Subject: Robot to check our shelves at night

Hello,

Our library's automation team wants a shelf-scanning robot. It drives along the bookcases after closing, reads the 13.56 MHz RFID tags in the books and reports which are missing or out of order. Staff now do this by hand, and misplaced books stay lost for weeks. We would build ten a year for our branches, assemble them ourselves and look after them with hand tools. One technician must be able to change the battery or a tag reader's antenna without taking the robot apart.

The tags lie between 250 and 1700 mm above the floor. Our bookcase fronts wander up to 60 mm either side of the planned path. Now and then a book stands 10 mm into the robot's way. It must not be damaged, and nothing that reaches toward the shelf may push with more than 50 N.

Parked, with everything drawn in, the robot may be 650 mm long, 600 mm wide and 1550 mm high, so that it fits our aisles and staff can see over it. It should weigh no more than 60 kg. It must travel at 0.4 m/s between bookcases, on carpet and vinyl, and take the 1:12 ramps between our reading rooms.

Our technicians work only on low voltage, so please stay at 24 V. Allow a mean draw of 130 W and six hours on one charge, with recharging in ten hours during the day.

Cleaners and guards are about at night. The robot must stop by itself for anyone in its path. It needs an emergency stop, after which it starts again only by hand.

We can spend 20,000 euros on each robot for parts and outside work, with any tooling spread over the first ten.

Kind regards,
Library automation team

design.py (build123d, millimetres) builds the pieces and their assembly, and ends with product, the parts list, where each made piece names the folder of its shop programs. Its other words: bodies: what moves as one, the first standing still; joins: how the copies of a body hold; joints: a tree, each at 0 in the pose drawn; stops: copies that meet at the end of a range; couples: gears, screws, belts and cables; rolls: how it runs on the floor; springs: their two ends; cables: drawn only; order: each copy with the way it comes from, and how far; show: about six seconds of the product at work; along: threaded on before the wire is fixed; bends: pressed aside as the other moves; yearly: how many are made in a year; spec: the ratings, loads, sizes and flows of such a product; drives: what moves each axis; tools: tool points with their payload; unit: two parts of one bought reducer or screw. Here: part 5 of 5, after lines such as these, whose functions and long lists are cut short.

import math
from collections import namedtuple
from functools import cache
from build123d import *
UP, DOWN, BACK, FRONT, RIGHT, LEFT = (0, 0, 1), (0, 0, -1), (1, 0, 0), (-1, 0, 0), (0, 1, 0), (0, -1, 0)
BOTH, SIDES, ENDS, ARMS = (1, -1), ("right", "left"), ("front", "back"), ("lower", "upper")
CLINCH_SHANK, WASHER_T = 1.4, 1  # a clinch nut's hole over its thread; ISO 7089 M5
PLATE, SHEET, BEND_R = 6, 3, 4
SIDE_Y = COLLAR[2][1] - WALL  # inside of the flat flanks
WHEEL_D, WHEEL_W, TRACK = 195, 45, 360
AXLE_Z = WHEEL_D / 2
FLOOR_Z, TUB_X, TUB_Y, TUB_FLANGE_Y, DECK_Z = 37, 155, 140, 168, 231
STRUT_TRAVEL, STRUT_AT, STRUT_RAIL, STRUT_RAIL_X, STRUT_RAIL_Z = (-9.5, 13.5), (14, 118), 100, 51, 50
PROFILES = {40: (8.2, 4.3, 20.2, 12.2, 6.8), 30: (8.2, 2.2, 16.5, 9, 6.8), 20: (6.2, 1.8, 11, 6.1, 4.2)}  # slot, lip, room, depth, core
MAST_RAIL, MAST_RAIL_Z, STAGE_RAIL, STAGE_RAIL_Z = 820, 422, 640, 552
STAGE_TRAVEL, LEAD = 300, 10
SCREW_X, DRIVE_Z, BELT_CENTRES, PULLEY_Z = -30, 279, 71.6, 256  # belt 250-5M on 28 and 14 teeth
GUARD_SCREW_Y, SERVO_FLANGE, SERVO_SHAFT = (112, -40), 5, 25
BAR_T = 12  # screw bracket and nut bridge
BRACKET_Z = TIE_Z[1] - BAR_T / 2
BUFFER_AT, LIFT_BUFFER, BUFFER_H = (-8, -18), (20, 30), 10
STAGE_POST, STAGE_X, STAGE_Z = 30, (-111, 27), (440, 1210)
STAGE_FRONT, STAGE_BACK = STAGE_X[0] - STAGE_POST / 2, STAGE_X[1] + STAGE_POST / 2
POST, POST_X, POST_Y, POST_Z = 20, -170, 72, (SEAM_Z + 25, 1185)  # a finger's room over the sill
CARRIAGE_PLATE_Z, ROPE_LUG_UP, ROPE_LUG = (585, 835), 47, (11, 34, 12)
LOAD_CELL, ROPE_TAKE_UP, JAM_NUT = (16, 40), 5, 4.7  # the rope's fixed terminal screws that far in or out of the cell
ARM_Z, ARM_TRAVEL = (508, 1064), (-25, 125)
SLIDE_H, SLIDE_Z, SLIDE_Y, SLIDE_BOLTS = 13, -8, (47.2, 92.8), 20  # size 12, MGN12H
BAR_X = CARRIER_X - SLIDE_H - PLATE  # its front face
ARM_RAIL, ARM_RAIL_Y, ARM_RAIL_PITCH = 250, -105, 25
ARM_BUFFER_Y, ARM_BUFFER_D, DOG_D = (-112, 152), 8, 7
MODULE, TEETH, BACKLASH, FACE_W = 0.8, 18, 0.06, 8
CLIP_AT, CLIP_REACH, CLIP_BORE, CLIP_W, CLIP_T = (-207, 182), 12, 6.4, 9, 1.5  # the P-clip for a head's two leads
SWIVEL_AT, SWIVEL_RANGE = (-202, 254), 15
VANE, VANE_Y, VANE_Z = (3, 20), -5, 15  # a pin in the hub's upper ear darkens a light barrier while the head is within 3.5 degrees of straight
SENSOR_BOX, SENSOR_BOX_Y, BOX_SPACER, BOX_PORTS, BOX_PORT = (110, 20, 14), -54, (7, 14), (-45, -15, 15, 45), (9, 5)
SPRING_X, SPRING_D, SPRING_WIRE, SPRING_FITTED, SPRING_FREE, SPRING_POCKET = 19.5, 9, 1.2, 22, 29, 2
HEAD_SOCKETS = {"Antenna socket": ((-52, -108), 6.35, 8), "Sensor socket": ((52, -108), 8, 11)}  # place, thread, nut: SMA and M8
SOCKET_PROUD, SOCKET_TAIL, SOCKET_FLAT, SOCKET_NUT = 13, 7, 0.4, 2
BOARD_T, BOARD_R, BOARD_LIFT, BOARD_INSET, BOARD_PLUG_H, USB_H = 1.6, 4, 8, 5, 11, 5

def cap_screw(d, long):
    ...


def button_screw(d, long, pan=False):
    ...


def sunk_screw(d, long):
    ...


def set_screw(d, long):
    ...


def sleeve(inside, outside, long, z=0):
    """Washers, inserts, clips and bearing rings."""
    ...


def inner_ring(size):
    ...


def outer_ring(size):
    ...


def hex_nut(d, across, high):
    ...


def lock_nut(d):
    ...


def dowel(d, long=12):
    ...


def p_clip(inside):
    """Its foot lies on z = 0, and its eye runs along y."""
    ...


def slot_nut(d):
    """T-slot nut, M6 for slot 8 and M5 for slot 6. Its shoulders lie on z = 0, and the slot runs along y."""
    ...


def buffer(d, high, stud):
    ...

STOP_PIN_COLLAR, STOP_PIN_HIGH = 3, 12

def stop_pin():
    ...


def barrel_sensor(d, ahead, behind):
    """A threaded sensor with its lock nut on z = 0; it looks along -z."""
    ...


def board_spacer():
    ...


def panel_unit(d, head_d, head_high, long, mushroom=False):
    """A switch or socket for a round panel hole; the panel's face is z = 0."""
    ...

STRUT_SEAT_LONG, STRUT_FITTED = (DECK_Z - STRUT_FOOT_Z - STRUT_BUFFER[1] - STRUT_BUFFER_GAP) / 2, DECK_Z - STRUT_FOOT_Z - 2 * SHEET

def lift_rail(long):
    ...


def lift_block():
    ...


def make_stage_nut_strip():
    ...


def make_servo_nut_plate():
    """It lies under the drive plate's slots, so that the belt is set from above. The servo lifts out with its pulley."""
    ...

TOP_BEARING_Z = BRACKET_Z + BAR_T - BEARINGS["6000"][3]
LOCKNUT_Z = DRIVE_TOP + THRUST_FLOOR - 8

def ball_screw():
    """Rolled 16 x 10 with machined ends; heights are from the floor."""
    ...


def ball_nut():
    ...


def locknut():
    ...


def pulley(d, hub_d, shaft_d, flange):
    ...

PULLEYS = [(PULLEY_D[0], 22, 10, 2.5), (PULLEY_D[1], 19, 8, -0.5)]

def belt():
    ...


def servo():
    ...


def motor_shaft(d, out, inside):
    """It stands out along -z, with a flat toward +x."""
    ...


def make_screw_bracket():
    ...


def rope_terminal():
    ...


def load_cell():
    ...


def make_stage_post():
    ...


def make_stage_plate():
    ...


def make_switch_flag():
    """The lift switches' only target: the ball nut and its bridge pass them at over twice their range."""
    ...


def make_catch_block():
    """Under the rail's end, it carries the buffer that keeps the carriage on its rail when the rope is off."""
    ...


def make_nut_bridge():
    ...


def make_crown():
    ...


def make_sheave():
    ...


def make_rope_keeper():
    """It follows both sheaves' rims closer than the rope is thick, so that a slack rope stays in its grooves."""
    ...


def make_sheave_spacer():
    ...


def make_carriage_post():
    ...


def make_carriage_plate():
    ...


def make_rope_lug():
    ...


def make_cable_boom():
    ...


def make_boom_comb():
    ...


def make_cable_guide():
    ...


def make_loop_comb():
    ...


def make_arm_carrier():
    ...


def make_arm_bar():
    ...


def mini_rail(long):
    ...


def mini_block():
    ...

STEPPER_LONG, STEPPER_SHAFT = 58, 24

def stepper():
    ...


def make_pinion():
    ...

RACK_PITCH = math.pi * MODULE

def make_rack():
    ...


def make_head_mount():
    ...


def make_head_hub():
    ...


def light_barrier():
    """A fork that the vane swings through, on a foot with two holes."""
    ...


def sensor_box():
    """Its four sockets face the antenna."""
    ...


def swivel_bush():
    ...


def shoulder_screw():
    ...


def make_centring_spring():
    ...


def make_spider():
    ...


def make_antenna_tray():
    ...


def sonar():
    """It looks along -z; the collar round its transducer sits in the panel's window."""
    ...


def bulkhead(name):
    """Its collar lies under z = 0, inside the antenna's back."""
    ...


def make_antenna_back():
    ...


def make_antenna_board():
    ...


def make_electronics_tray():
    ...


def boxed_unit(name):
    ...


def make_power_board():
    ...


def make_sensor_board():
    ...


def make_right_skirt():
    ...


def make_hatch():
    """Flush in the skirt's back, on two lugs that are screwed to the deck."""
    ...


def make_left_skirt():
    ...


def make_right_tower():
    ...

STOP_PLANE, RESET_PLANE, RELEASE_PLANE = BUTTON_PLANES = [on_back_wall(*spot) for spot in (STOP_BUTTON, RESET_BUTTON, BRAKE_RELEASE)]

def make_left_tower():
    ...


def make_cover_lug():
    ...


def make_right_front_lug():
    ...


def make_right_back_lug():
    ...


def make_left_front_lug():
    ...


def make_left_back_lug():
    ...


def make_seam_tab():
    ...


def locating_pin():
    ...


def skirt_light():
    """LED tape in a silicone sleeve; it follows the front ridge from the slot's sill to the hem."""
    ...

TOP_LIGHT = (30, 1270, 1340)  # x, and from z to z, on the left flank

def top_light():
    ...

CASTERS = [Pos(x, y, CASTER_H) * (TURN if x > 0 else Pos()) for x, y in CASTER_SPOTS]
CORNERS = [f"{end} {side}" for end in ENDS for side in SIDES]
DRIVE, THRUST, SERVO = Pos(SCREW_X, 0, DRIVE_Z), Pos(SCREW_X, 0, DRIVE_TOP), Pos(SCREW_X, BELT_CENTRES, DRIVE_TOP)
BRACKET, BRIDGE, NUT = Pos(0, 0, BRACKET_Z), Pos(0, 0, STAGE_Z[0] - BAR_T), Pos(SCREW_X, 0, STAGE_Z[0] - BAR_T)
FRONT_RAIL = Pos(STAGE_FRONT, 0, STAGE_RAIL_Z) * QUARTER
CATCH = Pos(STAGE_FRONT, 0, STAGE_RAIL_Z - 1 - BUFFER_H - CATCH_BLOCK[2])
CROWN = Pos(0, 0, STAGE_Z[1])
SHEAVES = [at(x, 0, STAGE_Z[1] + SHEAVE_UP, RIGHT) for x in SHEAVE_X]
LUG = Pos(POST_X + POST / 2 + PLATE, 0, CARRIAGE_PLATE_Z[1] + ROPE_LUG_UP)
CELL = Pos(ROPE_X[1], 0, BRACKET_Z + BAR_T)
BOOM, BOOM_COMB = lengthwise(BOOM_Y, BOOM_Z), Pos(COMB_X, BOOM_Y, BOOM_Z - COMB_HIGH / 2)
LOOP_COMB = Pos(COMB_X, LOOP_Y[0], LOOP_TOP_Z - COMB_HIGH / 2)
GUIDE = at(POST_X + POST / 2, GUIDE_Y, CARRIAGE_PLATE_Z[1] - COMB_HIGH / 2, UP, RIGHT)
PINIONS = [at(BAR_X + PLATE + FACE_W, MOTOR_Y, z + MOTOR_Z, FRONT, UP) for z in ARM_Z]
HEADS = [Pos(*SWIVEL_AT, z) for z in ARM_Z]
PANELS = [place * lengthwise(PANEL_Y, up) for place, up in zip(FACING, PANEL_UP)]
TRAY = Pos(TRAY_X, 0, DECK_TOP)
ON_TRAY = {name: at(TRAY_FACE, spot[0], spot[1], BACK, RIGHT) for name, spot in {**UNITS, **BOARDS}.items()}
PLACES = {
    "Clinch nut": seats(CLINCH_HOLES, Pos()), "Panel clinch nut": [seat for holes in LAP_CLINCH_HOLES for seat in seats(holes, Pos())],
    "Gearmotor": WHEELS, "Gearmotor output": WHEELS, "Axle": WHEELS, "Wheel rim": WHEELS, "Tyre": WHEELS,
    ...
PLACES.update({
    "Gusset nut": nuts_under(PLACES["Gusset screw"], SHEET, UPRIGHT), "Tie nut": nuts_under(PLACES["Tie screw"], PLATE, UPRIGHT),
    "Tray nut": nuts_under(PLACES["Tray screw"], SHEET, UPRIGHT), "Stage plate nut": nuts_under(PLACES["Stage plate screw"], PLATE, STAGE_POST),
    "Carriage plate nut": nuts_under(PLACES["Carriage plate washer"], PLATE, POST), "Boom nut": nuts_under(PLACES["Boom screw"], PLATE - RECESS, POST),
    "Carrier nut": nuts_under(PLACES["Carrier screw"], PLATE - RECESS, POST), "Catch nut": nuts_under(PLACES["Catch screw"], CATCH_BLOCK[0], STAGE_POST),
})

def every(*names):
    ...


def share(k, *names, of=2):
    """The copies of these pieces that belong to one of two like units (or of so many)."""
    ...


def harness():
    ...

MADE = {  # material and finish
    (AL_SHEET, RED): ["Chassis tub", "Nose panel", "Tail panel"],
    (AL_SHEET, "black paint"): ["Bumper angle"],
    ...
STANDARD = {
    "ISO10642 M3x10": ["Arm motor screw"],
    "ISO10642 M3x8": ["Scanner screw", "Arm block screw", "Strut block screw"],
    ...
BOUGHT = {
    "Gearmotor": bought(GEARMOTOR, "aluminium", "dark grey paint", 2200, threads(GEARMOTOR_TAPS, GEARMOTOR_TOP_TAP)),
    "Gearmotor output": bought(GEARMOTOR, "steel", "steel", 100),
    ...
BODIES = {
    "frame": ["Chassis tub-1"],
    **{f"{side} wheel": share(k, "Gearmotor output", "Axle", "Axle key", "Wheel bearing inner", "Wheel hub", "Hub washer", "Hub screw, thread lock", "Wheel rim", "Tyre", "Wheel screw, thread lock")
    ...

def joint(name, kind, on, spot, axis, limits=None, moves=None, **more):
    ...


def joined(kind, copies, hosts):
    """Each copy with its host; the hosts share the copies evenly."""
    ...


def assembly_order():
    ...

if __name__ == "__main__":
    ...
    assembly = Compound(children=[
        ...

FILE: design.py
        Pos(SCREW_X, 0, 0) * ball_screw(),  # Ball screw-1
        NUT * ball_nut(),  # Ball nut-1
        Pos(SCREW_X, 0, LOCKNUT_Z) * locknut(),  # Locknut-1
        SERVO * servo(),  # Lift servo-1
        SERVO * motor_shaft(8, SERVO_SHAFT, 50),  # Lift servo shaft-1
        SERVO * Pos(0, 0, -2 * PLATE) * make_servo_nut_plate(),  # Servo nut plate-1
        *[place * cap_screw(4, 16) for place in PLACES["Servo screw"]],  # Servo screw
        Pos(SCREW_X, 0, PULLEY_Z) * pulley(*PULLEYS[0]),  # Screw pulley-1
        Pos(SCREW_X, BELT_CENTRES, PULLEY_Z) * pulley(*PULLEYS[1]),  # Servo pulley-1
        *[place * set_screw(4, 6) for place in PLACES["Pulley set screw, thread lock"]],  # Pulley set screw, thread lock
        Pos(SCREW_X, 0, PULLEY_Z + 2) * belt(),  # Lift belt-1
        BRACKET * make_screw_bracket(),  # Screw bracket-1
        *[place * cap_screw(5, 16) for place in PLACES["Bracket screw"]],  # Bracket screw
        Pos(SCREW_X, 0, TOP_BEARING_Z) * inner_ring("6000"),  # Top bearing inner-1
        Pos(SCREW_X, 0, TOP_BEARING_Z) * outer_ring("6000"),  # Top bearing outer-1
        Pos(SCREW_X, 0, BRACKET_Z + BAR_T + 0.05) * sleeve(9.6, 13.4, 1),  # Circlip-1
        *[place * buffer(*LIFT_BUFFER, 6) for place in PLACES["Lift buffer"]],  # Lift buffer
        *[place * rope_terminal() for place in PLACES["Rope terminal"]],  # Rope terminal
        *[place * lock_nut(5) for place in PLACES["Rope nut"]],  # Rope nut
        CELL * load_cell(),  # Load cell-1
        CELL * Pos(0, 0, LOAD_CELL[1]) * hex_nut(5, 8, JAM_NUT),  # Jam nut-1
        *[place * make_stage_post() for place in PLACES["Stage post"]],  # Stage post
        *[place * make_stage_plate() for place in PLACES["Stage plate"]],  # Stage plate
        *[place * slot_nut(6) for place in PLACES["Stage plate nut"]],  # Stage plate nut
        *[place * cap_screw(6, 12) for place in PLACES["Stage plate screw"]],  # Stage plate screw
        *[place * make_switch_flag() for place in PLACES["Switch flag"]],  # Switch flag
        *[place * sunk_screw(4, 12) for place in PLACES["Flag screw"]],  # Flag screw
        *[place * lift_block() for place in PLACES["Stage block"]],  # Stage block
        *[place * cap_screw(4, 10) for place in PLACES["Stage block screw"]],  # Stage block screw
        BRIDGE * make_nut_bridge(),  # Nut bridge-1
        *[place * cap_screw(8, 25) for place in PLACES["Bridge screw"]],  # Bridge screw
        *[place * cap_screw(5, 20) for place in PLACES["Ball nut screw"]],  # Ball nut screw
        FRONT_RAIL * lift_rail(STAGE_RAIL),  # Stage rail-1
        FRONT_RAIL * Pos(0, -PROFILES[STAGE_POST][1], 0) * make_stage_nut_strip(),  # Stage nut strip-1
        *[place * cap_screw(4, 16) for place in PLACES["Stage rail screw"]],  # Stage rail screw
        CATCH * make_catch_block(),  # Catch block-1
        *[place * slot_nut(6) for place in PLACES["Catch nut"]],  # Catch nut
        *[place * cap_screw(6, 35) for place in PLACES["Catch screw"]],  # Catch screw
        *[place * buffer(15, BUFFER_H, 6) for place in PLACES["Catch buffer"]],  # Catch buffer
        CROWN * make_crown(),  # Crown-1
        *[place * cap_screw(8, 25) for place in PLACES["Crown screw"]],  # Crown screw
        CROWN * make_rope_keeper(),  # Rope keeper-1
        *[place * cap_screw(4, 16) for place in PLACES["Keeper screw"]],  # Keeper screw
        *[place * make_sheave() for place in PLACES["Sheave"]],  # Sheave
        *[place * inner_ring("626") for place in PLACES["Sheave bearing inner"]],  # Sheave bearing inner
        *[place * outer_ring("626") for place in PLACES["Sheave bearing outer"]],  # Sheave bearing outer
        *[place * make_sheave_spacer() for place in PLACES["Sheave spacer"]],  # Sheave spacer
        *[place * cap_screw(6, 30) for place in PLACES["Sheave screw, thread lock"]],  # Sheave screw, thread lock
        *[place * make_carriage_post() for place in PLACES["Carriage post"]],  # Carriage post
        *[place * make_carriage_plate() for place in PLACES["Carriage plate"]],  # Carriage plate
        *[place * slot_nut(5) for place in PLACES["Carriage plate nut"]],  # Carriage plate nut
        *[place * sleeve(5.3, 10, WASHER_T) for place in PLACES["Carriage plate washer"]],  # Carriage plate washer
        *[place * cap_screw(5, 12) for place in PLACES["Carriage plate screw"]],  # Carriage plate screw
        *[place * lift_block() for place in PLACES["Carriage block"]],  # Carriage block
        *[place * cap_screw(4, 10) for place in PLACES["Carriage block screw"]],  # Carriage block screw
        LUG * make_rope_lug(),  # Rope lug-1
        *[place * cap_screw(4, 16) for place in PLACES["Rope lug screw"]],  # Rope lug screw
        BOOM * make_cable_boom(),  # Cable boom-1
        *[place * slot_nut(5) for place in PLACES["Boom nut"]],  # Boom nut
        *[place * sunk_screw(5, 10) for place in PLACES["Boom screw"]],  # Boom screw
        BOOM_COMB * make_boom_comb(),  # Boom comb-1
        GUIDE * make_cable_guide(),  # Cable guide-1
        *[place * cap_screw(4, 10) for place in PLACES["Comb screw"]],  # Comb screw
        LOOP_COMB * make_loop_comb(),  # Loop comb-1
        *[place * cap_screw(3, 10) for place in PLACES["Loop comb screw"]],  # Loop comb screw
        *[place * make_arm_carrier() for place in PLACES["Arm carrier"]],  # Arm carrier
        *[place * slot_nut(5) for place in PLACES["Carrier nut"]],  # Carrier nut
        *[place * sunk_screw(5, 10) for place in PLACES["Carrier screw"]],  # Carrier screw
        *[place * mini_block() for place in PLACES["Arm block"]],  # Arm block
        *[place * sunk_screw(3, 8) for place in PLACES["Arm block screw"]],  # Arm block screw
        *[place * stepper() for place in PLACES["Arm motor"]],  # Arm motor
        *[place * motor_shaft(5, STEPPER_SHAFT, 30) for place in PLACES["Arm motor shaft"]],  # Arm motor shaft
        *[place * sunk_screw(3, 10) for place in PLACES["Arm motor screw"]],  # Arm motor screw
        *[place * make_pinion() for place in PLACES["Pinion"]],  # Pinion
        *[place * set_screw(3, 4) for place in PLACES["Pinion set screw, thread lock"]],  # Pinion set screw, thread lock
        *[place * cap_screw(4, 6) for place in PLACES["Stop screw"]],  # Stop screw
        *[place * barrel_sensor(8, 10, 22) for place in PLACES["Arm home switch"]],  # Arm home switch
        *[place * make_arm_bar() for place in PLACES["Arm bar"]],  # Arm bar
        *[place * mini_rail(ARM_RAIL) for place in PLACES["Arm rail"]],  # Arm rail
        *[place * cap_screw(3, 8) for place in PLACES["Arm rail screw"]],  # Arm rail screw
        *[place * make_rack() for place in PLACES["Rack"]],  # Rack
        *[place * button_screw(3, 12) for place in PLACES["Rack screw"]],  # Rack screw
        *[place * stop_pin() for place in PLACES["Stop pin"]],  # Stop pin
        *[place * sleeve(5, ARM_BUFFER_D, STOP_PIN_HIGH - STOP_PIN_COLLAR, STOP_PIN_COLLAR) for place in PLACES["Stop pin sleeve"]],  # Stop pin sleeve
        *[place * make_head_mount() for place in PLACES["Head mount"]],  # Head mount
        *[place * cap_screw(4, 16) for place in PLACES["Mount screw"]],  # Mount screw
        *[place * dowel(4) for place in PLACES["Mount pin"]],  # Mount pin
        *[place * p_clip(CLIP_BORE) for place in PLACES["Lead clip"]],  # Lead clip
        *[place * cap_screw(4, 10) for place in PLACES["Clip screw"]],  # Clip screw
        *[place * swivel_bush() for place in PLACES["Swivel bush"]],  # Swivel bush
        *[place * make_centring_spring() for place in PLACES["Centring spring"]],  # Centring spring
        *[place * make_head_hub() for place in PLACES["Head hub"]],  # Head hub
        *[place * shoulder_screw() for place in PLACES["Swivel screw"]],  # Swivel screw
        *[place * dowel(*VANE) for place in PLACES["Vane"]],  # Vane
        *[place * light_barrier() for place in PLACES["Light barrier"]],  # Light barrier
        *[place * cap_screw(3, 8) for place in PLACES["Barrier screw"]],  # Barrier screw
        *[place * sleeve(4.3, *BOX_SPACER) for place in PLACES["Box spacer"]],  # Box spacer
        *[place * sensor_box() for place in PLACES["Sensor box"]],  # Sensor box
        *[place * cap_screw(4, 35) for place in PLACES["Box screw"]],  # Box screw
        *[place * make_spider() for place in PLACES["Spider"]],  # Spider
        *[place * sunk_screw(4, 16) for place in PLACES["Spider screw, thread lock"]],  # Spider screw, thread lock
        *[place * sonar() for place in PLACES["Ultrasonic sensor"]],  # Ultrasonic sensor
        *[place * sonar() for place in PLACES["Edge sensor"]],  # Edge sensor
        *[place * make_antenna_tray() for place in PLACES["Antenna tray"]],  # Antenna tray
        *[place * make_antenna_board() for place in PLACES["Antenna board"]],  # Antenna board
        *[place * make_antenna_back() for place in PLACES["Antenna back"]],  # Antenna back
        *[place * button_screw(4, 20, pan=True) for place in PLACES["Spider tip screw"]],  # Spider tip screw
        *[place * button_screw(4, 10, pan=True) for place in PLACES["Antenna back screw"]],  # Antenna back screw
        *[place * bulkhead("Antenna socket") for place in PLACES["Antenna socket"]],  # Antenna socket
        *[place * hex_nut(*HEAD_SOCKETS["Antenna socket"][1:], SOCKET_NUT) for place in PLACES["Antenna socket nut"]],  # Antenna socket nut
        *[place * bulkhead("Sensor socket") for place in PLACES["Sensor socket"]],  # Sensor socket
        *[place * hex_nut(*HEAD_SOCKETS["Sensor socket"][1:], SOCKET_NUT) for place in PLACES["Sensor socket nut"]],  # Sensor socket nut
        TRAY * make_electronics_tray(),  # Electronics tray-1
        *[place * slot_nut(6) for place in PLACES["Tray nut"]],  # Tray nut
        *[place * cap_screw(6, 12) for place in PLACES["Tray screw"]],  # Tray screw
        *[place * cap_screw(6, 10) for place in PLACES["Tray foot screw"]],  # Tray foot screw
        ON_TRAY["Wheel controller"] * boxed_unit("Wheel controller"),  # Wheel controller-1
        ON_TRAY["Lift driver"] * boxed_unit("Lift driver"),  # Lift driver-1
        *[place * boxed_unit("First contactor") for place in PLACES["Contactor"]],  # Contactor
        ON_TRAY["Precharge resistor"] * boxed_unit("Precharge resistor"),  # Precharge resistor-1
        ON_TRAY["Precharge relay"] * boxed_unit("Precharge relay"),  # Precharge relay-1
        ON_TRAY["Safety relay"] * boxed_unit("Safety relay"),  # Safety relay-1
        ON_TRAY["Computer"] * boxed_unit("Computer"),  # Computer-1
        ON_TRAY["RFID reader"] * boxed_unit("RFID reader"),  # RFID reader-1
        *[place * boxed_unit("Lower arm driver") for place in PLACES["Arm driver"]],  # Arm driver
        *[place * cap_screw(3, 8) for place in PLACES["Unit screw"]],  # Unit screw
        ON_TRAY["Power board"] * Pos(0, 0, BOARD_LIFT) * make_power_board(),  # Power board-1
        ON_TRAY["Sensor board"] * Pos(0, 0, BOARD_LIFT) * make_sensor_board(),  # Sensor board-1
        *[place * board_spacer() for place in PLACES["Board spacer"]],  # Board spacer
        *[place * cap_screw(3, 6) for place in PLACES["Board screw"]],  # Board screw
        Pos() * make_right_skirt(),  # Right skirt-1
        Pos() * make_left_skirt(),  # Left skirt-1
        Pos() * make_right_front_lug(),  # Right front lug-1
        Pos() * make_right_back_lug(),  # Right back lug-1
        Pos() * make_left_front_lug(),  # Left front lug-1
        Pos() * make_left_back_lug(),  # Left back lug-1
        *[place * sleeve(5, 6, 8, -8) for place in PLACES["Lug insert"]],  # Lug insert
        *[place * cap_screw(5, 12) for place in PLACES["Skirt screw"]],  # Skirt screw
        Pos() * make_hatch(),  # Hatch-1
        *[place * sleeve(5, 6, 8, -8) for place in PLACES["Hatch insert"]],  # Hatch insert
        *[place * cap_screw(5, 12) for place in PLACES["Hatch screw"]],  # Hatch screw
        *[place * make_cover_lug() for place in PLACES["Cover lug"]],  # Cover lug
        *[place * locating_pin() for place in PLACES["Locating pin"]],  # Locating pin
        Pos() * skirt_light(),  # Skirt light-1
        Pos() * make_right_tower(),  # Right tower-1
        Pos() * make_left_tower(),  # Left tower-1
        *[place * make_seam_tab() for place in PLACES["Seam tab"]],  # Seam tab
        *[place * cap_screw(5, 25) for place in PLACES["Tower screw"]],  # Tower screw
        Pos(TOP_LIGHT[0], -SIDE_Y, 0) * top_light(),  # Top light-1
        STOP_PLANE.location * panel_unit(22, 40, 26, 50, mushroom=True),  # Stop button-1
        RESET_PLANE.location * panel_unit(22, 20, 6, 30),  # Reset button-1
        RELEASE_PLANE.location * panel_unit(22, 20, 8, 30),  # Brake release-1
        *[place * hex_nut(22, 26, 5) for place in PLACES["Button nut"]],  # Button nut
    ])

product = {
    "name": "Library shelf-scanning robot",
    "yearly": 10,
    "pieces": {
        **{name: {"folder": name.lower().replace(" ", "_"), "material": material, "finish": finish} for (material, finish), names in MADE.items() for name in names},
        **{name: {"bought": size} for size, names in STANDARD.items() for name in names},
        **BOUGHT,
    },
    "bodies": BODIES,
    "joins": [
        *joined("press", every("Clinch nut", "Panel clinch nut"), ["Chassis tub-1"]), *joined("press", every("Wheel bearing inner"), every("Axle")),
        *joined("glue", every("Sheave bearing outer"), every("Sheave")), *joined("press", every("Mount pin"), every("Arm bar")),
        *joined("press", every("Swivel bush"), every("Head mount")), *joined("press", every("Vane"), every("Head hub")), *joined("press", every("Upright pin"), ["Deck-1"]),
        *joined("glue", every("Droop pad"), ["Chassis tub-1"]),
        *joined("glue", every("Stop pin sleeve"), every("Stop pin")),  # vulcanised on by its maker
        *joined("press", every("Lug insert"), every("Right front lug", "Right back lug", "Left front lug", "Left back lug")),  # knurled, and melted in
        *joined("press", every("Hatch insert"), ["Hatch-1"]),
        *joined("snap", every("Back grommet", "Front grommet"), ["Deck-1"]), ["Circlip-1", "Ball screw-1", "snap"],
        *joined("glue", every("Right front lug", "Right back lug", "Left front lug", "Left back lug"), every("Right skirt", "Left skirt")),
        *joined("glue", every("Cover lug"), every("Right skirt", "Left skirt") + 2 * every("Right tower", "Left tower")),
        *[[tab, half, "glue"] for tab in every("Seam tab") for half in every("Right tower", "Left tower")],
        ["Skirt light-1", "Right skirt-1", "glue"], ["Top light-1", "Left tower-1", "glue"],
        *joined("glue", every("Antenna board"), every("Antenna tray")), *joined("glue", every("Ultrasonic sensor"), every("Antenna tray")),
        *joined("glue", every("Edge sensor"), every("Antenna tray")),  # all three on elastic double-sided tape
    ],

    "joints": [
        *[joint(f"{side} strut", "slide", "frame", (0, s * TUB_Y, AXLE_Z), UP, STRUT_TRAVEL) for side, s in zip(SIDES, BOTH)],  # a wheel drops where the floor falls away under it
        *[joint(f"{side} wheel", "hinge", f"{side} strut", (0, s * TRACK / 2, AXLE_Z), RIGHT) for side, s in zip(SIDES, BOTH)],
        *[joint(f"{corner} caster", "hinge", "frame", place.position, UP) for corner, place in zip(CORNERS, CASTERS)],
        *[joint(f"{corner} caster wheel", "hinge", f"{corner} caster", place.position, RIGHT) for corner, place in zip(CORNERS, PLACES["Caster wheel"])],
        joint("lift", "slide", "frame", NUT.position, UP, (0, STAGE_TRAVEL), moves="stage"),
        joint("lift screw", "hinge", "frame", THRUST.position, UP), joint("lift rotor", "hinge", "frame", SERVO.position, UP),
        joint("carriage", "slide", "stage", (STAGE_FRONT, 0, CARRIAGE_PLATE_Z[0]), UP, (0, STAGE_TRAVEL)),
        *[joint(f"{end} sheave", "hinge", "stage", place.position, RIGHT) for end, place in zip(ENDS, SHEAVES)],
        *[joint(f"{arm} arm", "slide", "carriage", (BAR_X + PLATE, POST_Y, z + SLIDE_Z), RIGHT, ARM_TRAVEL) for arm, z in zip(ARMS, ARM_Z)],
        *[joint(f"{arm} pinion", "hinge", "carriage", place.position, BACK) for arm, place in zip(ARMS, PINIONS)],
        *[joint(f"{arm} head", "hinge", f"{arm} arm", place.position, UP, (-SWIVEL_RANGE, SWIVEL_RANGE)) for arm, place in zip(ARMS, HEADS)],
    ],
    "couples": [
        {"follows": "lift screw", "drive": "lift", "ratio": -360 / LEAD, "between": ["Ball screw-1", "Ball nut-1"], "unit": True},
        {"follows": "lift rotor", "drive": "lift screw", "between": ["Servo pulley-1", "Screw pulley-1"], "belt": "Lift belt-1"},
        {"follows": "carriage", "drive": "lift", "ratio": 1, "cable": True},
        *[{"follows": f"{arm} pinion", "drive": f"{arm} arm", "ratio": 360 / (RACK_PITCH * TEETH), "between": share(k, "Pinion", "Rack")} for k, arm in enumerate(ARMS)],
    ],
    "stops": [
        {"joint": "lift", "at": 0, "between": ["Stage plate-2", "Lift buffer-1"]}, {"joint": "lift", "at": STAGE_TRAVEL, "between": ["Stage plate-1", "Lift buffer-2"]},
        *[{"joint": f"{side} strut", "at": end, "between": pair} for k, side in enumerate(SIDES)
          for end, pair in zip(STRUT_TRAVEL, (share(k, "Gearmotor", "Droop pad"), [f"Strut buffer-{k + 1}", f"Strut seat-{k + 3}"]))],
        *[{"joint": f"{arm} arm", "at": end, "between": pair} for k, arm in enumerate(ARMS) for end, *pair in zip(ARM_TRAVEL[::-1], share(k, "Stop pin sleeve"), share(k, "Stop screw"))],
        *[{"joint": f"{arm} head", "at": s * SWIVEL_RANGE, "between": share(k, "Head hub", "Head mount")} for k, arm in enumerate(ARMS) for s in BOTH],
    ],
    "bends": [[f"Strut buffer-{k + 1}", f"Strut seat-{k + 3}"] for k in range(len(SIDES))],  # the upper seat squeezes the buffer as the wheel rises
    "springs": [{"copy": copy, "from": [f"{ARMS[k // 2]} arm", list(place.position)], "to": [f"{ARMS[k // 2]} head", list((place * Pos(0, 0, SPRING_FITTED)).position)]}
                for k, (copy, place) in enumerate(zip(every("Centring spring"), PLACES["Centring spring"]))]
               + [{"copy": copy, "from": [f"{side} strut", list(place.position)], "to": ["frame", list((place * Pos(0, 0, STRUT_FITTED)).position)]}
                  for copy, side, place in zip(every("Strut spring"), SIDES, PLACES["Strut spring"])],
    "drives": [
        *[{"joint": f"{side} wheel", "by": share(k, "Gearmotor", "Gearmotor output"), "rated": 5, "peak": 12, "speed": 300, "brake": True} for k, side in enumerate(SIDES)],
        {"joint": "lift", "by": every("Lift servo", "Lift servo shaft"), "rated": 300, "peak": 800, "speed": 50, "brake": True},
        *[{"joint": f"{arm} arm", "by": share(k, "Arm motor", "Arm motor shaft"), "rated": 20, "peak": 20, "speed": 150} for k, arm in enumerate(ARMS)],
    ],
    "tools": [{"on": copy, "at": list(place.position), "payload_kg": 0} for copy, place in zip(every("Antenna tray"), PANELS)],  # the antennas carry nothing
    "rolls": {"along": list(FRONT), "wheels": [[f"{side} wheel", tyre] for side, tyre in zip(SIDES, every("Tyre"))]
                                              + [[f"{corner} caster wheel", wheel] for corner, wheel in zip(CORNERS, every("Caster wheel"))]},
    # Supply rails
    #   24 V: battery 25.6 V 40 Ah, 40 A > main switch (20 A breaker) > power board, on 2.5 mm2 cores.
    #     Through fuses: safety relay with coils and brake release 0.9 A, RFID reader 0.5 A, sensor board 0.6 A. All units on it take 20 to 30 V.
    #     Charge inlet, 29.2 V 6 A > blocking diodes and a 10 A fuse on the power board > the battery's side of the main switch. The inlet's contacts are dead.
    #     Switched off, the robot stays dead and a night's 30.5 Ah go back in 5 h; switched on, with all branches at their full 2.5 A, in 9 h. The charger ends by time, and floats at 27.2 V.
    #   24 V drives, 20 A peak: power board > two contactors in series > power board > fuses > wheel controller 15 A, lift driver 7.5 A, each arm driver 2 A.
    #     The second contactor closes half a second late, once the precharge relay and its resistor, in series across it, have charged the rail. That relay then opens again.
    #   Each rail has plugs of its own kind: XT30 on the drive rail, VH on the other 24 V, Micro-Fit on 12 V.
    #   12 V: a 3 A converter on the power board > computer 2.1 A; a 1 A one > laser scanner 0.7 A; a 1 A one on the sensor board > its controller and the lights 0.3 A.
    # Drives, each through one hybrid cable for motor, brake and encoder
    #   Gearmotors: wheel controller, 6 mm, through the deck's grommets. Lift servo: lift driver, 6 mm.
    #   Arm motors: arm drivers, 5 mm, through the hanging loop. The drivers hang on one bus from the computer.
    # Inputs
    #   Emergency stop: stop button, both bumpers in series, the charge inlet's pilot and the brake release's break contact > safety relay > the coils of both contactors and of the precharge relay.
    #     Any one cuts the drive rail, and the brakes close. It starts again only on the reset button, with all three break contacts at rest, and it tells the computer its state.
    #   Protective stop: the scanner's field, each head's edge sensors and light barrier, and the computer's enable line > safety relay > safe torque off of the wheel controller
    #     and the lift driver, with their brakes. Drivers and encoders keep their supply, the arms (20 N at most) draw in, and 2 s after all is clear it goes on by itself.
    #     The field spans the robot and its arms, from 250 on the left to the shelf's foot, and reaches 300 ahead of the bumper; it is shortened for backing and turning away.
    #   Brake release: only while it is held turned, the key switch feeds the wheels' brakes, and the other hand wheels the robot away. Turned or stuck, it blocks the reset.
    #   The lift driver stops and brakes when the force strays 100 N from the 165 N that the load takes.
    #   Limits as set: arm drivers 20 N; wheel controller 0.4 m/s, 0.3 down ramps, 0.1 backing, and 2 N m a wheel while an arm is out.
    #   Load cell at the rope's fixed end > lift driver: under 30 N the rope is going slack, and lowering stops.
    #   Lift switches, and each head's two gap sensors, which fire in turn with its edge sensors on joined sync lines > sensor board > computer. Arm home switches > the encoder plug of their motor.
    #   Antennas > RFID reader by 50 ohm coaxial leads > computer. Laser scanner > computer. LED strips: sensor board. There is no fan.
    #   A head's sensors and light barrier meet in its sensor box. Each antenna comes off after its two plugs and four screws.
    "cables": harness(),
    "order": assembly_order(),
    "show": [
        {"light": True, "seconds": 0.3},
        {"move": {"lower arm": 100, "upper arm": 80}, "seconds": 0.8},
        {"move": {"roll": 250, "lower arm": 60, "upper arm": 115}, "seconds": 1.4},
        {"move": {"lift": STAGE_TRAVEL, "lower arm": 0, "upper arm": 0}, "seconds": 1.6},
        {"move": {"roll": 500, "lower arm": 110, "upper arm": 90}, "seconds": 1.2},
        {"move": {"lift": 0, "lower arm": 0, "upper arm": 0}, "seconds": 1.2},
    ],
    "spec": {"grams": 58000, "volts": 24, "watts": 130, "run_hours": 6},
}
